**Kick-off: overrun damper for braked trailers**

Our coupling customers need a damper for overrun couplings rated at 1,600 kg. It is a sealed, oil-damped gas strut that lies flat inside the sliding draw tube. When the car slows, the trailer pushes the draw tube in, and that movement works the wheel brakes. The strut must bring the brakes on gradually, ignore small jolts and push the draw tube out again. It is replaced whole. Plan for 100,000 a year.

**Fixed by the coupling**
- 505 ± 2 mm between bolt centres when extended; an M12 bolt at each end.
- The rear mount fills a 55 mm gap with at most 2 mm of play, the front mount a 42 mm gap with at most 5 mm.
- The bolts cross at roughly a right angle, which varies. The fitter must be able to line them up by hand.
- Between the mounts, at most 27 mm across. The front mount, at most 28 mm across its bolt.

**Targets**
- Stroke: at least 80 mm. If the brake linkage doesn't end the travel, the strut must, without metal striking metal.
- Standing push-out force: 300 to 500 N over the whole stroke, from -20 to +50 °C.
- At one full stroke a second: at most 1,500 N to push in, at least 1,600 N to pull out.
- No loss of damping in jolts up to 0.9 m/s, over the same temperatures.
- Holds a 2,800 N pull at full extension. Harder snatches go to the coupling's own stop.
- Mass, filled: at most 700 g.

It lives in road spray, salt and grit, and the mounts are never quite in line.

We make small formed, turned and moulded parts in volume. We cannot spin a tube's end shut, and we have no nitriding plant.

**Design reasoning**

## What the trailer does to the strut

Three cases size it.

- **Pull at full extension.** I rate it at 3,200 N, which is about 1,600 kg drawn away at 0.2 g, above the 2,800 N asked.
- **Push in a jolt.** About 2,000 N at 1 m/s, and 2,100 N at -20 °C. I rate it at 2,300 N.
- **Lying flat.** Gas and oil will not stay apart by gravity.

## Keeping the gas out of the oil

| Layout | Result |
|---|---|
| Twin tube | At 27 mm outside, with 1.5 mm walls and a 2 mm annulus, the inner bore is 17 mm. Lying flat, its foot valve can draw gas. |
| Single tube, gas loose in the oil | Simplest, but gas reaches the piston's ports and damping drops out. |
| **Single tube, floating piston** | Oil ahead, nitrogen behind, in any position. Costs length, which we have. |

## Bore, rod and charge

The tube is 24 × 1.5 mm, so the bore is 21 mm (346 mm²). An 8 mm rod takes 50 mm² and leaves an annulus of 296 mm². At 75 bar the rod is pushed out with 7.5 × 50 = 375 N.

The charge must exceed the valve's pressure drop in compression, or the oil foams.

- A 10 mm rod reaches 500 N at 64 bar. That pressure at +50 °C is only 50 bar at -20 °C, so the oil would foam in slower jolts than with the 8 mm rod, which keeps about 64 bar.
- A 6 mm rod, taken as a cantilever 132 mm long from bush to eye bolt, buckles at about 1,900 N. The 8 mm rod holds 5,800 N.

At the rated pull the rod side reaches (3,200 + 7.5 × 346) / 296 = 19.6 MPa, so I design for 200 bar. Hoop stress is 20 × 22.5 / (2 × 1.5) = 150 MPa, against a yield of 355 MPa. A 2 mm wall would add 91 g and leave no slack under the mass limit.

## Soft going in, hard coming out

A plain orifice won't do. If it dropped 16 bar at one stroke a second (0.094 m/s), it would drop about 650 bar at 0.6 m/s. Each direction gets three ports and its own valve.

- **Compression:** three 0.15 mm spring discs bend over an 8 mm spacer. A stop plate limits their lift to 0.4 mm. A 0.5 mm notch in one seat bleeds oil at low speed. At -20 °C four discs would use up the charge of 64 bar at 0.8 m/s, and drop 69 bar at 0.9 m/s. The drop goes with the discs' stiffness to the power 2/3, so three drop 69 × 0.75^(2/3) = 57 bar. That costs some damping in slow pushes.
- **Rebound:** a stiff 1 mm disc slides on a sleeve under a 170 N spring. If pressure acts to the middle of each seat's land (3.05 mm across), it opens at 170 / 21.9 = 7.8 MPa. This slows the rise of both the pull and the pressure on the seals.

The spring has 2 mm wire, four active coils and ground ends. The disc rests on three separate seats, so an off-centre load would tip it and open it early. The spring runs 0.25 mm clear of the sleeve all round, which centres it.

## Two ends of the stroke

Extended, a hard nylon ring is caught between the stop plate and a steel support plate in the guide. It carries 3,575 N, gas force included, on 146 mm²: 24.5 MPa.

Pushed in, the flange on the eye's neck meets a loose rubber buffer on the tube's mouth after 93.6 mm. The rod's tip is then still 18 mm short of the floating piston.

## Closing the mouth

An aluminium guide holds bush, wiper, U-cup, support plate and O-ring. After filling, a bead is rolled into its groove and a lip over its nose. The lip carries 3,200 + 2,600 = 5,800 N on 113 mm², or 51 MPa of bearing pressure. Spread over π × 21 mm, with an arm of 1 mm, this bends the lip to 6 × 88 / 1.5² = 235 MPa, against a yield of 355 MPa.

## Mounts

The rear mount is a plain cross tube, 54 mm long. The front eye has 2 mm of rubber between ring and sleeve, to take misalignment. The rod turns freely, so the bolts can be lined up. Both bores are 12.2 mm.

## How each piece is made at 100,000 a year

| Piece | Material and process | What it asks of the shape |
|---|---|---|
| Pressure tube | S355 precision tube, sawn, faced, painted, rolled shut | mouth opened to 22.5 mm for the O-rings |
| Cross tube; eye ring, bolt sleeve | S235; S355; parted off from tube | chamfered edges |
| Base cup, eye neck, valve sleeve | C10C, cold headed; neck tapped | no undercuts; radii and weld projections on cup and neck |
| Piston rod | cold-drawn C45, headed, threads rolled, ground, hard chromed | ground to 7.95 mm for 15 µm of chrome |
| Rod guide; floating piston | 6061-T4; 6061-T6; turned | lead-ins at the guide's seats; the guide's rim must bend |
| Support and stop plates | S355, blanked, tumbled | rims wider than the thickness |
| Valve discs, spacer | spring steel, blanked, tumbled | flat, free of burrs |
| Valve spring | spring steel, coiled, ends ground | load held to 5% |
| Working piston | sintered steel, grooves turned, seats ground | sloped seat flanks |
| Piston band | carbon-filled PTFE, turned, hot sized on the piston | shallow grooves |
| Extension bumper | PA6-GF30, injection moulded | flat end faces |
| Buffer; eye bush | NBR; NR; compression moulded | rounded corners |

The base is a headed cup because we can't spin the tube shut. A pilot centres it in the bore and backs the weld. Tube, cup and cross tube are painted; neck, ring and sleeve are zinc plated.

Bought: wrapped bush 8 × 10 × 12, wiper, U-cup, two O-rings 16.5 × 2.5 and an M6 nut.

## Order of assembly

1. Weld cup and cross tube to the dry tube, leak test, paint the outside.
2. Weld ring to neck, plate, press in rubber and sleeve.
3. Press bush and wiper into the guide; add seal and support plate, swage the rim, fit the O-ring.
4. Hold the rod in a soft collet. Slide on guide and bumper over a tapered sleeve that covers the thread.
5. Stack the valves and piston. Tighten the nut to 10 Nm with thread locker.
6. Under gas pressure, push in floating piston, oil and rod group. Roll bead and lip.
7. Measure gas force and damping on every unit.
8. Slip on the buffer and screw the eye home with thread locker.

## Against the memo

| Target | Verdict |
|---|---|
| 505 ± 2 mm | 505 mm nominal: 506.6 mm less 0.8 mm set-down at each projection weld. To be tested on first welds |
| Mounts, M12 | Met: 54 and 37.5 mm long, play 1 and 4.5 mm |
| Bolts lined up by hand | Met: the rod turns without end |
| 27 mm body, 28 mm eye | Met with the buffer free: about 24.4 mm with it off centre; 25 mm. How far the buffer bulges when squashed is to be tested; past 27 mm, it must be slimmer |
| Stroke 80 mm, soft end | Stroke met: 93.6 mm, onto rubber. How far the buffer squashes under full push is to be tested; if metal can meet, it must be longer, at the cost of spare stroke |
| 300 to 500 N | To be tested. The gas alone gives 324 N cold and extended, about 450 N hot and pushed in; seal friction and the oil's shrinkage may use up the 24 N to spare when cold. If so, the charge must rise; hot, there are 50 N to spare |
| Push at most 1,500 N | To be tested; estimate 870 N |
| Pull at least 1,600 N | To be tested; estimate 1,850 N, but 1,550 N with every tolerance at its worst. The damping test rejects such units |
| 0.9 m/s without lost damping | To be tested at -20 °C, where the charge falls to about 64 bar and the oil thickens; estimated drop 57 bar. At 20 °C the estimate passes 1 m/s. Before release a cold test must show that the compression valve drops less than 64 bar at 0.9 m/s |
| 2,800 N pull | Met by calculation at the rated 3,200 N: lip 235 of 355 MPa; M6 nut 3,575 N, under its 6 kN clamp. The rod must be cold drawn, as tightening puts 400 MPa of tension in that thread, and twist on top. The life of the eye's rubber is to be tested |
| 700 g | Met: about 625 g filled |
| Spray, salt and grit | Not shown: paint, zinc, chrome and wiper need a salt and grit test before release |
| Mounts out of line | Not shown: the rear bolt's play allows only 0.2 / 54, or 0.2°. Customers must tell us their tilt, and the load on bush and rear weld must be worked out |

Weak spots still open:
- The eye's rubber bears 3,200 / (15 × 16) = 13 MPa. A wider ring is the first change if it wears.
- The three compression discs lift by about 0.33 mm in a cold jolt at 0.9 m/s, a tenth more than four would. Their life is to be tested.
- The floating piston has one O-ring in an as-drawn bore, and no stop but the oil and gas. If gas gets past it in a life test, the bore must be honed.
- The tube is painted before the lip is rolled to a tight radius, so the paint there needs checking, and touching up if it cracks.

design.py (build123d, millimetres) builds the pieces and their assembly, and ends with product, the parts list, where each made piece names the folder of its shop programs. Its other words: bodies: what moves as one, the first standing still; joins: how the copies of a body hold; joints: a tree, each at 0 in the pose drawn; holds_by: the pair that keeps a setting, or hand, or load; stops: copies that meet at the end of a range; springs: their two ends; order: each copy with the way it comes from, and how far; show: about six seconds of the product at work; stands: false if it is held, hung or bolted down; mounted: what a wall, door or bench holds; part_of: the larger machine; yearly: how many are made in a year; spec: the ratings, loads, sizes and flows of such a product; turn: leaves its place by turning.

FILE: design.py
"""Overrun damper for a 1,600 kg trailer coupling: one tube, damped by oil, charged with nitrogen.

The charge of 75 bar pushes the rod out with 375 N, and with 410 N when it is right in. It backs a push of 2,600 N.
Pushing in takes about 870 N at one stroke a second and 1,550 N at 0.6 m/s; at 1 m/s the valve drops 54 bar, or 61 bar at -20 °C, where the charge is 64 bar.
Pulling out takes about 1,850 to 2,900 N from one stroke a second up to 1 m/s, as the rebound valve blows off.
It is rated for a pull of 3,200 N (the trailer drawn away at 0.2 g), which puts up to 200 bar on the rod side.
"""
from math import radians, tan

from build123d import *

SET_DOWN = 0.8  # the two weld projections are drawn as headed, before welding upsets each by this much
CENTRES = 505 + 2 * SET_DOWN
BOLT_BORE = 12.2  # both mounts take an ISO 4014 M12 bolt
EDGE = 0.4  # chamfer on turned edges
LEAD_SLOPE = tan(radians(20))  # of the lead-ins for seals and bush

# Body
CROSS_D, CROSS_L = 17, 54
TUBE_D = 24
WALL = 1.5
BORE = TUBE_D - 2 * WALL  # EN 10305-1 precision tube, within 0.08
DOME_R, CUP_H = 7, 10
CUP_T, PILOT_L = 3, 3  # the pilot centres the cup in the bore and backs the weld
FOOT_D, FOOT_TIP, FOOT_H = 10, 8, 1.8  # weld projection: it meets the cross tube along a line, and sets down to a face of 55 mm2
MOUTH_X = 381.5
BEAD_BACK, BEAD_R, BEAD_DEPTH = 4.5, 1.6, 0.9  # rolled groove behind the mouth
LIP_R = 1
LIP_BORE = 17
MOUTH_LEAD = 2  # opens the straight tube to 22.5 for the O-rings, before the lip is rolled

# Rod
ROD_D = 8
ROD_GROUND, SKIN = 7.95, 0.015  # plated and polished, the rod is 8 f7
EYE_PITCH, EYE_THREAD_L = 1.25, 7.5  # M8, rolled
RUNOUT_D, RUNOUT_L = 7.2, 1.5  # the thread's blank, at the neck's mouth
DOG_D, DOG_L = 6, 3  # the tip is tightened on the floor of the neck's hole
SPIGOT_D, SPIGOT_L, SPIGOT_PITCH, SPIGOT_THREAD_L = 6, 44, 1, 11  # M6, rolled

# Buffer
BUFFER_D, BUFFER_L, BUFFER_R = 24, 15, 0.8
BUFFER_BORE, SOCKET_D, SOCKET_L = 8.4, 13.6, 11  # the eye's neck nests in the socket

# Eye
NECK_D, NECK_L, NECK_R = 13, 10, 0.8
FLANGE_D, FLANGE_T = 23, 2
BOSS_D, BOSS_TIP, BOSS_H = 13, 9, 2  # weld projection: it meets the ring along a line, and sets down to a face of 75 mm2
NECK_SINK_D = 9  # countersink of the thread
CORE_D, CORE_L, TAPPED_L = 6.8, 11, 9  # blind M8 hole
RING_D, RING_W, RING_EDGE = 25, 16, 0.8
RING_BORE = 19
COLLAR_D, COLLAR_T, COLLAR_R = 22, 1.5, 1
BUSH_SQUEEZE = 0.4  # on the rubber's outside and on its bore
SLEEVE_D, SLEEVE_L = 15, 37.5
EYE_TURN = 8

# Guide and seals
PLUG_D = 20.8  # guide, floating piston and the cup's pilot
GUIDE_LEAD = 1.2  # at the mouth of each seat
WIPER_D, WIPER_CASE, WIPER_L, WIPER_SEAT_L = 14, 3.5, 5, 4.5  # wiper 8 x 14 x 3.5/5 and its housing
BEARING_D, BEARING_L, BEARING_SEAT_L = 10, 12, 13  # ISO 3547 wrapped bush 8 x 10 x 12 and its seat
BEARING_GRIP, BEARING_BORE = 0.05, 8.02  # the oversize of bush and wiper, and the bush's bore when fitted
LAND_BORE, LAND_L = 8.15, 1.5  # backs the seal's heel, 0.09 clear of the rod
SEAL_D, SEAL_L, SEAL_LIP, POCKET_L = 14, 4, 0.3, 5.5  # U-cup 8 x 14 x 4 and its housing
PLATE_D, PLATE_BORE, PLATE_T, PLATE_SEAT_D = 18, 8.4, 3, 18.2
RIM_BORE, RIM_T = 16.6, 1
ORING_BORE, ORING_CORD, GLAND_D, GLAND_W = 16.5, 2.5, 16.8, 3.3  # 2% stretch, 16% squeeze
GUIDE_GLAND = 11  # middle of the groove, from the nose

# Pistons and valves
BUMPER_D, BUMPER_BORE, BUMPER_L = 16, 8.3, 6  # a hard spacer ring, captive on the rod: 25 MPa under rated pull and gas force
STACK_BORE, DISC_D, STOP_T = 6.2, 17, 3
SPACER_D, SPACER_T = 8, 0.4  # the discs bend over its edge, and lift by its thickness at most
SOFT_T, SOFT_DISCS = 0.15, 3  # compression valve: a fourth disc would make it too stiff for cold oil
HUB_D, VALVE_L = 9, 16.5  # the sleeve that carries the nut's clamp past the rebound valve
STIFF_T, STIFF_BORE, STIFF_LIFT = 1, 9.2, 0.3  # the rebound disc slides on that sleeve
SPRING_D, SPRING_WIRE, SPRING_COILS, SPRING_FREE = 13.5, 2, 4, 22  # ground ends, 170 N within 5% as fitted: the disc lifts at 70 to 110 bar
PISTON_D, PISTON_L, PISTON_BORE = 19.8, 14, 6.1
PORTS, PORT_D, PORT_R = 3, 2.5, 6.7  # each way
SEAT_D, SEAT_H, BLEED, DRAFT = 3.6, 1, 0.5, 10  # raised seats round the ports, and a notch across one
GROOVE_D, GROOVE_W, GROOVE_Z = 18.8, 2, (2.5, 6.5)  # they key the band
BAND_D, BAND_W = 20.94, 9  # the endless band covers the piston and guides it
SKIRT_D, SKIRT_L = 21.08, 3  # its skirt, drawn free, seals in rebound: the oil presses it on the bore
NUT_AF, NUT_H = 10, 5.2  # ISO 4032 M6
FLOAT_L, FLOAT_HOLLOW_D, FLOAT_HOLLOW_L, FLOAT_X = 16, 13, 12, 188

# Lengths and places along the axis, from the cross tube's centre
AXIS_Z = CROSS_L / 2
BASE_X = CROSS_D / 2 + FOOT_H
SEAM_X = BASE_X + CUP_H
TUBE_L = MOUTH_X - SEAM_X
LAND_Z = WIPER_SEAT_L + BEARING_SEAT_L  # the guide is measured from its nose
POCKET_Z = LAND_Z + LAND_L
PLATE_Z = POCKET_Z + POCKET_L
RIM_Z = PLATE_Z + PLATE_T
NOSE_X = MOUTH_X - WALL
SHOULDER_X = NOSE_X - RIM_Z - BUMPER_L
RING_Z = NECK_L + FLANGE_T + BOSS_H + RING_D / 2
NECK_X = CENTRES - RING_Z
ROD_L = NECK_X - SHOULDER_X + CORE_L  # from the shoulder to the eye's end
SHANK_L = ROD_L - DOG_L - EYE_THREAD_L - RUNOUT_L
STROKE = NECK_X + NECK_L - MOUTH_X - BUFFER_L
FLOAT_STROKE = STROKE * (ROD_D / BORE) ** 2
PISTON_Z = STOP_T + SPACER_T + SOFT_DISCS * SOFT_T  # the valve stack is measured from the rod's shoulder
STIFF_Z = PISTON_Z + PISTON_L
SPRING_Z, SPRING_L = STIFF_Z + STIFF_T, VALVE_L - STIFF_T
NUT_Z = STIFF_Z + VALVE_L + STOP_T

UP = (Align.CENTER, Align.CENTER, Align.MIN)
CORNER = (Align.MIN, Align.MIN)


def rims(part, d):
    """The round edges of that diameter, from the bottom up."""
    return part.edges().filter_by(GeomType.CIRCLE).filter_by(lambda e: abs(2 * e.radius - d) < 1e-3).sort_by(Axis.Z)


def annulus(d, bore, length, edge=0):
    with BuildPart() as p:
        with BuildSketch():
            Circle(d / 2)
            Circle(bore / 2, mode=Mode.SUBTRACT)
        extrude(amount=length)
        if edge:
            chamfer(rims(p, d) + rims(p, bore), edge)
    return p.part


def lead_in(d, length):
    """The cone at the mouth of a bore, wide at z = 0."""
    with BuildPart() as p:
        Cone(d / 2 + length * LEAD_SLOPE, d / 2, length, align=UP)
    return p.part


def make_pressure_tube():
    bead = (TUBE_D / 2 - BEAD_DEPTH + BEAD_R, TUBE_L - BEAD_BACK)
    with BuildPart() as p:
        with BuildSketch(Plane.XZ) as s:
            with Locations(bead):
                Circle(BEAD_R + WALL)
            Rectangle(TUBE_D / 2, TUBE_L, align=CORNER, mode=Mode.INTERSECT)
            with Locations((BORE / 2, 0)):
                Rectangle(WALL, TUBE_L, align=CORNER)
            with Locations((LIP_BORE / 2, TUBE_L - WALL)):
                Rectangle((TUBE_D - LIP_BORE) / 2, WALL, align=CORNER)
            with Locations(bead):
                Circle(BEAD_R, mode=Mode.SUBTRACT)
            fillet(s.vertices().group_by(Axis.X)[-1].sort_by(Axis.Y)[-3:], LIP_R)
        revolve(axis=Axis.Z)
    return p.part


def make_base_cup():
    with BuildPart() as p:
        Cylinder(TUBE_D / 2, CUP_H, align=UP)
        fillet(rims(p, TUBE_D)[0], DOME_R)
        with Locations((0, 0, CUP_H)):
            Cylinder(PLUG_D / 2, PILOT_L, align=UP)
        with Locations((0, 0, CUP_T)):
            Cylinder(TUBE_D / 2 - CUP_T, CUP_H + PILOT_L, align=UP, mode=Mode.SUBTRACT)
        fillet(rims(p, TUBE_D - 2 * CUP_T)[0], DOME_R - CUP_T)
        fillet(rims(p, PLUG_D)[-1], EDGE)
        with Locations((0, 0, -FOOT_H)):
            Cone(FOOT_TIP / 2, FOOT_D / 2, FOOT_H, align=UP)
    return p.part


def make_cross_tube():
    return annulus(CROSS_D, BOLT_BORE, CROSS_L, EDGE)


def make_piston_rod():
    """The shoulder for the valve stack is at z = 0."""
    with BuildPart() as p:
        for d, z, length in ((SPIGOT_D, -SPIGOT_L, SPIGOT_L), (ROD_GROUND, 0, SHANK_L), (RUNOUT_D, SHANK_L, RUNOUT_L),
                             (ROD_D, SHANK_L + RUNOUT_L, EYE_THREAD_L), (DOG_D, ROD_L - DOG_L, DOG_L)):
            with Locations((0, 0, z)):
                Cylinder(d / 2, length, align=UP)
        with Locations((0, 0, SHANK_L)):
            Cone(ROD_GROUND / 2, RUNOUT_D / 2, RUNOUT_L / 2, align=UP)
        ends = p.edges().group_by(Axis.Z)
        chamfer(ends[0] + ends[-1], EDGE)
    return p.part


def make_buffer():
    with BuildPart() as p:
        Cylinder(BUFFER_D / 2, BUFFER_L, align=UP)
        fillet(rims(p, BUFFER_D), BUFFER_R)
        with Locations((0, 0, BUFFER_L)):
            CounterBoreHole(BUFFER_BORE / 2, SOCKET_D / 2, SOCKET_L)
        fillet(rims(p, SOCKET_D), BUFFER_R)
    return p.part


def neck_blank():
    """The neck as it is headed."""
    with BuildPart() as p:
        Cylinder(NECK_D / 2, NECK_L, align=UP)
        with Locations((0, 0, NECK_L)):
            Cylinder(FLANGE_D / 2, FLANGE_T, align=UP)
        fillet(rims(p, NECK_D) + rims(p, FLANGE_D), NECK_R)
        with Locations((0, 0, NECK_L + FLANGE_T)):
            Cone(BOSS_D / 2, BOSS_TIP / 2, BOSS_H, align=UP)
        Cylinder(CORE_D / 2, CORE_L, align=UP, mode=Mode.SUBTRACT)
    return p.part


def make_eye_neck():
    with BuildPart() as p:
        add(neck_blank())
        with Locations(Plane.XY.reverse()):
            CounterSinkHole(ROD_D / 2, NECK_SINK_D / 2, TAPPED_L, counter_sink_angle=90)
    return p.part


def make_eye_ring():
    return annulus(RING_D, RING_BORE, RING_W, RING_EDGE)


def make_eye_bush():
    """Drawn free. Its groove has the ring's own section, and the collars lie flat on the ring's faces."""
    with BuildPart() as p:
        Cylinder(COLLAR_D / 2, RING_W + 2 * COLLAR_T)
        fillet(rims(p, COLLAR_D), COLLAR_R)
        with Locations((0, 0, -RING_W / 2)):
            add(annulus(RING_D, RING_BORE + BUSH_SQUEEZE, RING_W, RING_EDGE), mode=Mode.SUBTRACT)
        Hole((SLEEVE_D - BUSH_SQUEEZE) / 2)
    return p.part


def make_bolt_sleeve():
    return annulus(SLEEVE_D, BOLT_BORE, SLEEVE_L, EDGE)


def make_rod_guide(rim_bore=RIM_BORE, rim_t=RIM_T):
    """The nose is at z = 0; the rim at the oil end is swaged over the support plate."""
    with BuildPart() as p:
        Cylinder(PLUG_D / 2, RIM_Z + rim_t, align=UP)
        chamfer(rims(p, PLUG_D)[-1], EDGE)
        with Locations((0, 0, BEAD_BACK - WALL)):
            Torus(TUBE_D / 2 - BEAD_DEPTH + BEAD_R, BEAD_R + WALL, mode=Mode.SUBTRACT)
        with Locations((0, 0, GUIDE_GLAND - GLAND_W / 2)):
            add(annulus(TUBE_D, GLAND_D, GLAND_W), mode=Mode.SUBTRACT)
        Hole(LAND_BORE / 2)
        for d, z, length in ((WIPER_D, 0, WIPER_SEAT_L), (BEARING_D, WIPER_SEAT_L, BEARING_SEAT_L), (SEAL_D, POCKET_Z, POCKET_L),
                             (PLATE_SEAT_D, PLATE_Z, PLATE_T), (rim_bore, RIM_Z, rim_t)):
            with Locations((0, 0, z)):
                Cylinder(d / 2, length, align=UP, mode=Mode.SUBTRACT)
        for d, mouth in (WIPER_D, Plane.XY), (BEARING_D, Plane.XY.offset(WIPER_SEAT_L)), (SEAL_D, Plane.XY.offset(PLATE_Z).reverse()):
            with Locations(mouth):
                add(lead_in(d, GUIDE_LEAD), mode=Mode.SUBTRACT)
    return p.part


def make_wiper():
    """Drawn free: its lip points to the eye and stands into the rod."""
    inner, outer = ROD_D / 2, (WIPER_D + BEARING_GRIP) / 2
    with BuildPart() as p:
        with BuildSketch(Plane.XZ):
            Polygon((inner + SEAL_LIP, 0), (outer, 0), (outer, WIPER_CASE), ((inner + outer) / 2, WIPER_CASE),
                    (inner + SEAL_LIP, WIPER_L), (inner - SEAL_LIP, WIPER_L), (inner + SEAL_LIP, WIPER_CASE), align=None)
        revolve(axis=Axis.Z)
    return p.part


def make_guide_bush():
    return annulus(BEARING_D + BEARING_GRIP, BEARING_BORE, BEARING_L)


def make_rod_seal():
    """Drawn free: both lips stand into what they seal on."""
    inner, outer, heel = ROD_D / 2, SEAL_D / 2, SEAL_L / 2
    with BuildPart() as p:
        with BuildSketch(Plane.XZ):
            Polygon((inner, 0), (outer, 0), (outer, heel), (outer + SEAL_LIP, SEAL_L), (outer - 2 * SEAL_LIP, SEAL_L), ((inner + outer) / 2, heel),
                    (inner + 2 * SEAL_LIP, SEAL_L), (inner - SEAL_LIP, SEAL_L), (inner, heel), align=None)
        revolve(axis=Axis.Z)
    return p.part


def make_support_plate():
    return annulus(PLATE_D, PLATE_BORE, PLATE_T)


def make_o_ring():
    with BuildPart() as p:
        Torus((ORING_BORE + ORING_CORD) / 2, ORING_CORD / 2)
    return p.part


def make_extension_bumper():
    return annulus(BUMPER_D, BUMPER_BORE, BUMPER_L)


def make_stop_plate():
    return annulus(DISC_D, STACK_BORE, STOP_T)


def make_disc_spacer():
    return annulus(SPACER_D, STACK_BORE, SPACER_T)


def make_compression_disc():
    return annulus(DISC_D, STACK_BORE, SOFT_T)


def make_rebound_disc():
    return annulus(DISC_D, STIFF_BORE, STIFF_T)


def make_valve_sleeve():
    return annulus(HUB_D, STACK_BORE, VALVE_L)


def make_valve_spring():
    return annulus(SPRING_D, SPRING_D - 2 * SPRING_WIRE, SPRING_L)


def piston_compact(stock=0):
    """The piston as pressed. On each face a raised hub and three seats carry the discs, and oil passes under these to the other three ports."""
    height = SEAT_H + stock
    with BuildPart() as p:
        with Locations((0, 0, SEAT_H)):
            Cylinder(PISTON_D / 2, PISTON_L - 2 * SEAT_H, align=UP)
        for face, start in (Plane.XY.offset(SEAT_H).reverse(), 0), (Plane.XY.offset(PISTON_L - SEAT_H), 180):
            with Locations(face):
                Cone(HUB_D / 2 + SEAT_H * tan(radians(DRAFT)), HUB_D / 2, height, align=UP)
                with PolarLocations(PORT_R, PORTS, start):
                    Cone(SEAT_D / 2 + SEAT_H, SEAT_D / 2 - stock, height, align=UP)
        with BuildSketch(Plane.XY.offset(-stock)):
            with Locations((PORT_R, 0)):
                Rectangle(SEAT_D, BLEED, align=(Align.MIN, Align.CENTER))
        extrude(amount=BLEED + stock, taper=DRAFT, mode=Mode.SUBTRACT)
    return p.part


def piston_holes():
    with BuildSketch() as s:
        Circle(PISTON_BORE / 2)
        with PolarLocations(PORT_R, 2 * PORTS):
            Circle(PORT_D / 2)
    return s.sketch


def make_working_piston():
    """The rod side is at z = 0."""
    with BuildPart() as p:
        add(piston_compact())
        extrude(piston_holes(), amount=PISTON_L, mode=Mode.SUBTRACT)
        with Locations(*((0, 0, z) for z in GROOVE_Z)):
            add(annulus(BORE, GROOVE_D, GROOVE_W), mode=Mode.SUBTRACT)
    return p.part


def make_piston_band():
    with BuildPart() as p:
        with Locations((0, 0, SEAT_H)):
            Cylinder(BAND_D / 2, BAND_W, align=UP)
        with Locations((0, 0, SEAT_H - SKIRT_L)):
            Cone(SKIRT_D / 2, BAND_D / 2, SKIRT_L, align=UP)
        Hole(PISTON_D / 2)
        with Locations(*((0, 0, z) for z in GROOVE_Z)):
            add(annulus(BAND_D, GROOVE_D, GROOVE_W))
    return p.part


def make_piston_nut():
    with BuildPart() as p:
        with BuildSketch():
            RegularPolygon(NUT_AF / 2, 6, major_radius=False)
        extrude(amount=NUT_H)
        Hole(SPIGOT_D / 2)
    return p.part


def make_floating_piston():
    """A cup that is open toward the oil."""
    with BuildPart() as p:
        Cylinder(PLUG_D / 2, FLOAT_L, align=UP)
        chamfer(rims(p, PLUG_D), EDGE)
        with Locations((0, 0, (FLOAT_L - GLAND_W) / 2)):
            add(annulus(TUBE_D, GLAND_D, GLAND_W), mode=Mode.SUBTRACT)
        with Locations((0, 0, FLOAT_L)):
            Hole(FLOAT_HOLLOW_D / 2, FLOAT_HOLLOW_L)
    return p.part


def outward(x):
    """A place on the axis for a piece whose z points to the eye."""
    return Pos(x, 0, AXIS_Z) * Rot(0, 90, 0)


def inward(x):
    """A place on the axis for a piece whose z points to the base."""
    return Pos(x, 0, AXIS_Z) * Rot(0, -90, 0)


if __name__ == "__main__":
    eye = outward(CENTRES) * Rot(0, 0, EYE_TURN) * Rot(90, 0, 0)
    o_ring, stop_plate, compression_disc = make_o_ring(), make_stop_plate(), make_compression_disc()
    assembly = Compound(children=[
        outward(SEAM_X) * make_pressure_tube(),  # Pressure tube-1
        outward(BASE_X) * make_base_cup(),  # Base cup-1
        Pos(0, 0, 0) * make_cross_tube(),  # Cross tube-1
        outward(FLOAT_X) * make_floating_piston(),  # Floating piston-1
        outward(FLOAT_X + FLOAT_L / 2) * o_ring,  # O-ring-1
        inward(NOSE_X) * make_rod_guide(),  # Rod guide-1
        inward(NOSE_X - GUIDE_GLAND) * o_ring,  # O-ring-2
        outward(NOSE_X - WIPER_SEAT_L) * make_wiper(),  # Wiper-1
        outward(NOSE_X - LAND_Z) * make_guide_bush(),  # Guide bush-1
        inward(NOSE_X - POCKET_Z) * make_rod_seal(),  # Rod seal-1
        inward(NOSE_X - PLATE_Z) * make_support_plate(),  # Support plate-1
        outward(SHOULDER_X) * make_piston_rod(),  # Piston rod-1
        outward(SHOULDER_X) * make_extension_bumper(),  # Extension bumper-1
        *[inward(SHOULDER_X - z) * stop_plate for z in (0, NUT_Z - STOP_T)],  # Stop plate
        inward(SHOULDER_X - STOP_T) * make_disc_spacer(),  # Disc spacer-1
        *[inward(SHOULDER_X - STOP_T - SPACER_T - i * SOFT_T) * compression_disc for i in range(SOFT_DISCS)],  # Compression disc
        inward(SHOULDER_X - PISTON_Z) * make_working_piston(),  # Working piston-1
        inward(SHOULDER_X - PISTON_Z) * make_piston_band(),  # Piston band-1
        inward(SHOULDER_X - STIFF_Z) * make_valve_sleeve(),  # Valve sleeve-1
        inward(SHOULDER_X - STIFF_Z) * make_rebound_disc(),  # Rebound disc-1
        inward(SHOULDER_X - SPRING_Z) * make_valve_spring(),  # Valve spring-1
        inward(SHOULDER_X - NUT_Z) * make_piston_nut(),  # Piston nut-1
        outward(MOUTH_X) * make_buffer(),  # Buffer-1
        outward(NECK_X) * Rot(0, 0, EYE_TURN) * make_eye_neck(),  # Eye neck-1
        eye * Pos(0, 0, -RING_W / 2) * make_eye_ring(),  # Eye ring-1
        eye * make_eye_bush(),  # Eye bush-1
        eye * Pos(0, 0, -SLEEVE_L / 2) * make_bolt_sleeve(),  # Bolt sleeve-1
    ])


def made(folder, material, finish, **more):
    return {"folder": folder, "material": material, "finish": finish, **more}


def put(copy, way, travel):
    return {"put": [copy], "from": way, "travel": travel}


EYE_SIDE, BASE_SIDE = [1, 0, 0], [-1, 0, 0]
ALONG_BOLT = list(Vector(0, 1, 0).rotate(Axis.X, EYE_TURN))
STACK = ["Stop plate-1", "Disc spacer-1", *(f"Compression disc-{i + 1}" for i in range(SOFT_DISCS)), "@piston",
         "Valve sleeve-1", "Rebound disc-1", "Valve spring-1", "Stop plate-2", "Piston nut-1"]

product = {
    "name": "Trailer overrun damper",
    "yearly": 100000,

    "pieces": {
        "Pressure tube": made("pressure_tube", "structural steel S355", "black paint", set=True),
        "Base cup": made("base_cup", "cold-heading steel C10C", "black paint"),
        "Cross tube": made("cross_tube", "mild steel S235", "black paint"),
        "Floating piston": made("floating_piston", "aluminium 6061-T6", "aluminium"),
        "Rod guide": made("rod_guide", "aluminium 6061-T4", "aluminium", set=True),
        "Support plate": made("support_plate", "structural steel S355", "steel"),
        "Piston rod": made("piston_rod", "steel C45", "#3a3430 chrome", threads=[
            {"male": True, "d": SPIGOT_D, "pitch": SPIGOT_PITCH, "from": [0, 0, -SPIGOT_L], "to": [0, 0, SPIGOT_THREAD_L - SPIGOT_L]},
            {"male": True, "d": ROD_D, "pitch": EYE_PITCH, "from": [0, 0, ROD_L - DOG_L], "to": [0, 0, SHANK_L + RUNOUT_L]}]),
        "Extension bumper": made("extension_bumper", "PA6-GF30", "black plastic"),
        "Stop plate": made("stop_plate", "structural steel S355", "steel"),
        "Disc spacer": made("disc_spacer", "spring steel", "steel"),
        "Compression disc": made("compression_disc", "spring steel", "steel", flexible=True),  # drawn shut; oil lifts their edge by 0.22 at 0.6 m/s
        "Rebound disc": made("rebound_disc", "spring steel", "steel"),
        "Valve sleeve": made("valve_sleeve", "cold-heading steel C10C", "steel"),
        "Valve spring": made("valve_spring", "spring steel", "steel"),
        "Working piston": made("working_piston", "sintered steel", "steel"),
        "Piston band": made("piston_band", "PTFE", "dark grey plastic", set=True),  # carbon filled
        "Buffer": made("buffer", "rubber NBR", "black rubber"),
        "Eye neck": made("eye_neck", "cold-heading steel C10C", "zinc steel", threads=[
            {"male": False, "d": ROD_D, "pitch": EYE_PITCH, "from": [0, 0, 0], "to": [0, 0, TAPPED_L]}]),
        "Eye ring": made("eye_ring", "structural steel S355", "zinc steel"),
        "Eye bush": made("eye_bush", "rubber NR", "black rubber"),  # 80 Shore A
        "Bolt sleeve": made("bolt_sleeve", "structural steel S355", "zinc steel"),
        "O-ring": {"bought": f"ORING {ORING_BORE}x{ORING_CORD}", "material": "rubber NBR"},  # 90 Shore A
        "Rod seal": {"bought": "U-cup rod seal 8 x 14 x 4, NBR, 250 bar", "material": "rubber NBR", "finish": "black rubber", "grams": 0.4},
        "Wiper": {"bought": "press-in rod wiper 8 x 14 x 3.5/5, NBR", "material": "rubber NBR", "finish": "black rubber", "grams": 1},  # its steel case is not drawn apart
        "Guide bush": {"bought": "wrapped bush ISO 3547 8 x 10 x 12, PTFE-lined", "material": "steel", "finish": "steel", "grams": 2.5},  # its lining and its butt seam are not drawn
        "Piston nut": {"bought": "ISO4032 M6"},  # class 8
    },
    "bodies": {
        "body": ["Pressure tube-1"],
        "rod": ["Piston rod-1", "Extension bumper-1", "Working piston-1", "Piston band-1", *(c for c in STACK if c not in ("@piston", "Rebound disc-1")),
                "Eye neck-1", "Eye ring-1", "Eye bush-1", "Bolt sleeve-1"],
        "rebound disc": ["Rebound disc-1"],
        "floating piston": ["Floating piston-1", "O-ring-1"],
        "buffer": ["Buffer-1"],
    },
    "joins": [
        ["Base cup-1", "Pressure tube-1", "weld"],  # all round over the pilot, flush, leak tested
        ["Cross tube-1", "Base cup-1", "weld"],  # projection weld
        ["Eye ring-1", "Eye neck-1", "weld"],  # projection weld
        ["Pressure tube-1", "Rod guide-1", "crimp"],  # rolled bead and lip
        ["Guide bush-1", "Rod guide-1", "press"],
        ["Wiper-1", "Rod guide-1", "press"],
        ["Rod guide-1", "Support plate-1", "stake"],
        ["Piston band-1", "Working piston-1", "crimp"],  # slipped on, then pressed into the grooves and sized to the bore in a hot die
        ["Piston nut-1", "Piston rod-1", "glue"],  # thread locker; 10 Nm clamp the stack with 8 kN, 6 kN once bedded in, against a pull of 3.6 kN
        ["Eye neck-1", "Piston rod-1", "glue"],  # thread locker; 10 Nm seat the rod's tip and preload the thread with 6 kN
        ["Eye bush-1", "Eye ring-1", "press"],
        ["Bolt sleeve-1", "Eye bush-1", "press"],
    ],
    "joints": [
        {"name": "stroke", "type": "turn-slide", "on": "body", "moves": "rod", "at": [MOUTH_X, 0, AXIS_Z], "axis": BASE_SIDE,
         "range": {"slide": [0, STROKE], "turn": [-180, 180]}, "holds_by": "load"},  # the gas holds the rod out; it turns without end
        {"name": "rebound", "type": "slide", "on": "rod", "moves": "rebound disc", "at": [SHOULDER_X - STIFF_Z, 0, AXIS_Z], "axis": BASE_SIDE,
         "range": [0, STIFF_LIFT], "holds_by": "load"},  # the oil lifts it against its spring
        {"name": "displacement", "type": "slide", "on": "body", "moves": "floating piston", "at": [FLOAT_X, 0, AXIS_Z], "axis": BASE_SIDE,
         "range": [0, FLOAT_STROKE], "holds_by": "load"},  # it has no stop and no motion of its own: the oil ties it to the rod
        {"name": "buffer", "type": "slide", "on": "body", "moves": "buffer", "at": [MOUTH_X, 0, AXIS_Z], "axis": EYE_SIDE, "range": [0, STROKE]},  # it lies loose on the rod, and has this room only while the rod is out
    ],
    "stops": [
        {"joint": "stroke.slide", "at": 0, "between": ["Extension bumper-1", "Support plate-1"]},
        {"joint": "stroke.slide", "at": STROKE, "between": ["Eye neck-1", "Buffer-1"]},
        {"joint": "rebound", "at": 0, "between": ["Rebound disc-1", "Working piston-1"]},
        {"joint": "buffer", "at": 0, "between": ["Buffer-1", "Pressure tube-1"]},
        {"joint": "buffer", "at": STROKE, "between": ["Buffer-1", "Eye neck-1"]},
    ],
    "springs": [{"copy": "Valve spring-1", "from": ["rebound disc", [SHOULDER_X - SPRING_Z, 0, AXIS_Z]], "to": ["rod", [SHOULDER_X - SPRING_Z - SPRING_L, 0, AXIS_Z]]}],
    "order": [
        {"put": ["Pressure tube-1"]},
        put("Base cup-1", BASE_SIDE, 20),
        put("Cross tube-1", BASE_SIDE, 20),
        {"group": "float", "steps": [{"put": ["Floating piston-1"]}, put("O-ring-1", BASE_SIDE, 20)]},
        put("@float", EYE_SIDE, 210),  # pushed in from a filling cartridge, with nitrogen shut in behind it and oil ahead; neither is drawn
        {"group": "guide", "steps": [{"put": ["Rod guide-1"]}, *(put(c, EYE_SIDE, 30) for c in ("Guide bush-1", "Wiper-1")),
                                     *(put(c, BASE_SIDE, 30) for c in ("Rod seal-1", "Support plate-1", "O-ring-2"))]},
        {"group": "piston", "steps": [{"put": ["Working piston-1"]}, put("Piston band-1", EYE_SIDE, 15)]},
        {"group": "rod", "steps": [{"put": ["Piston rod-1"]},  # held in a soft collet
                                   put("@guide", BASE_SIDE, 85), put("Extension bumper-1", BASE_SIDE, 55),  # over a tapered sleeve that covers the M6 spigot
                                   *(put(c, BASE_SIDE, 50) for c in STACK)]},
        put("@rod", EYE_SIDE, 90),  # from the same cartridge; then bead and lip are rolled
        put("Buffer-1", EYE_SIDE, 120),
        {"group": "eye", "steps": [{"put": ["Eye neck-1"]}, put("Eye ring-1", EYE_SIDE, 20), put("Eye bush-1", ALONG_BOLT, 25), put("Bolt sleeve-1", ALONG_BOLT, 40)]},
        put("@eye", EYE_SIDE, 20),  # screwed home, which sets the length
    ],
    "show": [
        {"move": {"stroke.slide": STROKE, "displacement": FLOAT_STROKE}, "seconds": 1.5},
        {"move": {"rebound": STIFF_LIFT}, "seconds": 0.2},
        {"move": {"stroke.slide": 0, "displacement": 0, "rebound": 0}, "seconds": 2.5},
        {"move": {"stroke.turn": 90 - EYE_TURN}, "seconds": 1},
        {"move": {"stroke.turn": 0}, "seconds": 1},
    ],
    "spec": {
        "size": [CENTRES + (CROSS_D + RING_D) / 2, None, CROSS_L],
        # The oil is sealed in: in and out are the two sides of the working piston, joined at rest by the bleed notch alone
        "flows": [{"of": "oil", "bar": 200, "in": [SHOULDER_X + BUMPER_L / 2, 0, AXIS_Z + BORE / 2 - 1.5], "out": [SHOULDER_X - SPIGOT_L - 10, 0, AXIS_Z], "bore": 0.3}],
        "loads": [{"in": "Pressure tube-1", "bar": 200},
                  {"on": "Bolt sleeve-1", "newtons": 2300, "way": BASE_SIDE, "at": [CENTRES, 0, AXIS_Z]},
                  {"on": "Bolt sleeve-1", "newtons": 3200, "way": EYE_SIDE, "at": [CENTRES, 0, AXIS_Z]}],
    },
    "stands": False,
    "mounted": ["Cross tube-1"],  # it pivots on a bolt in the housing, and the sleeve on a bolt in the moving draw tube
    "part_of": "trailer overrun coupling",
}
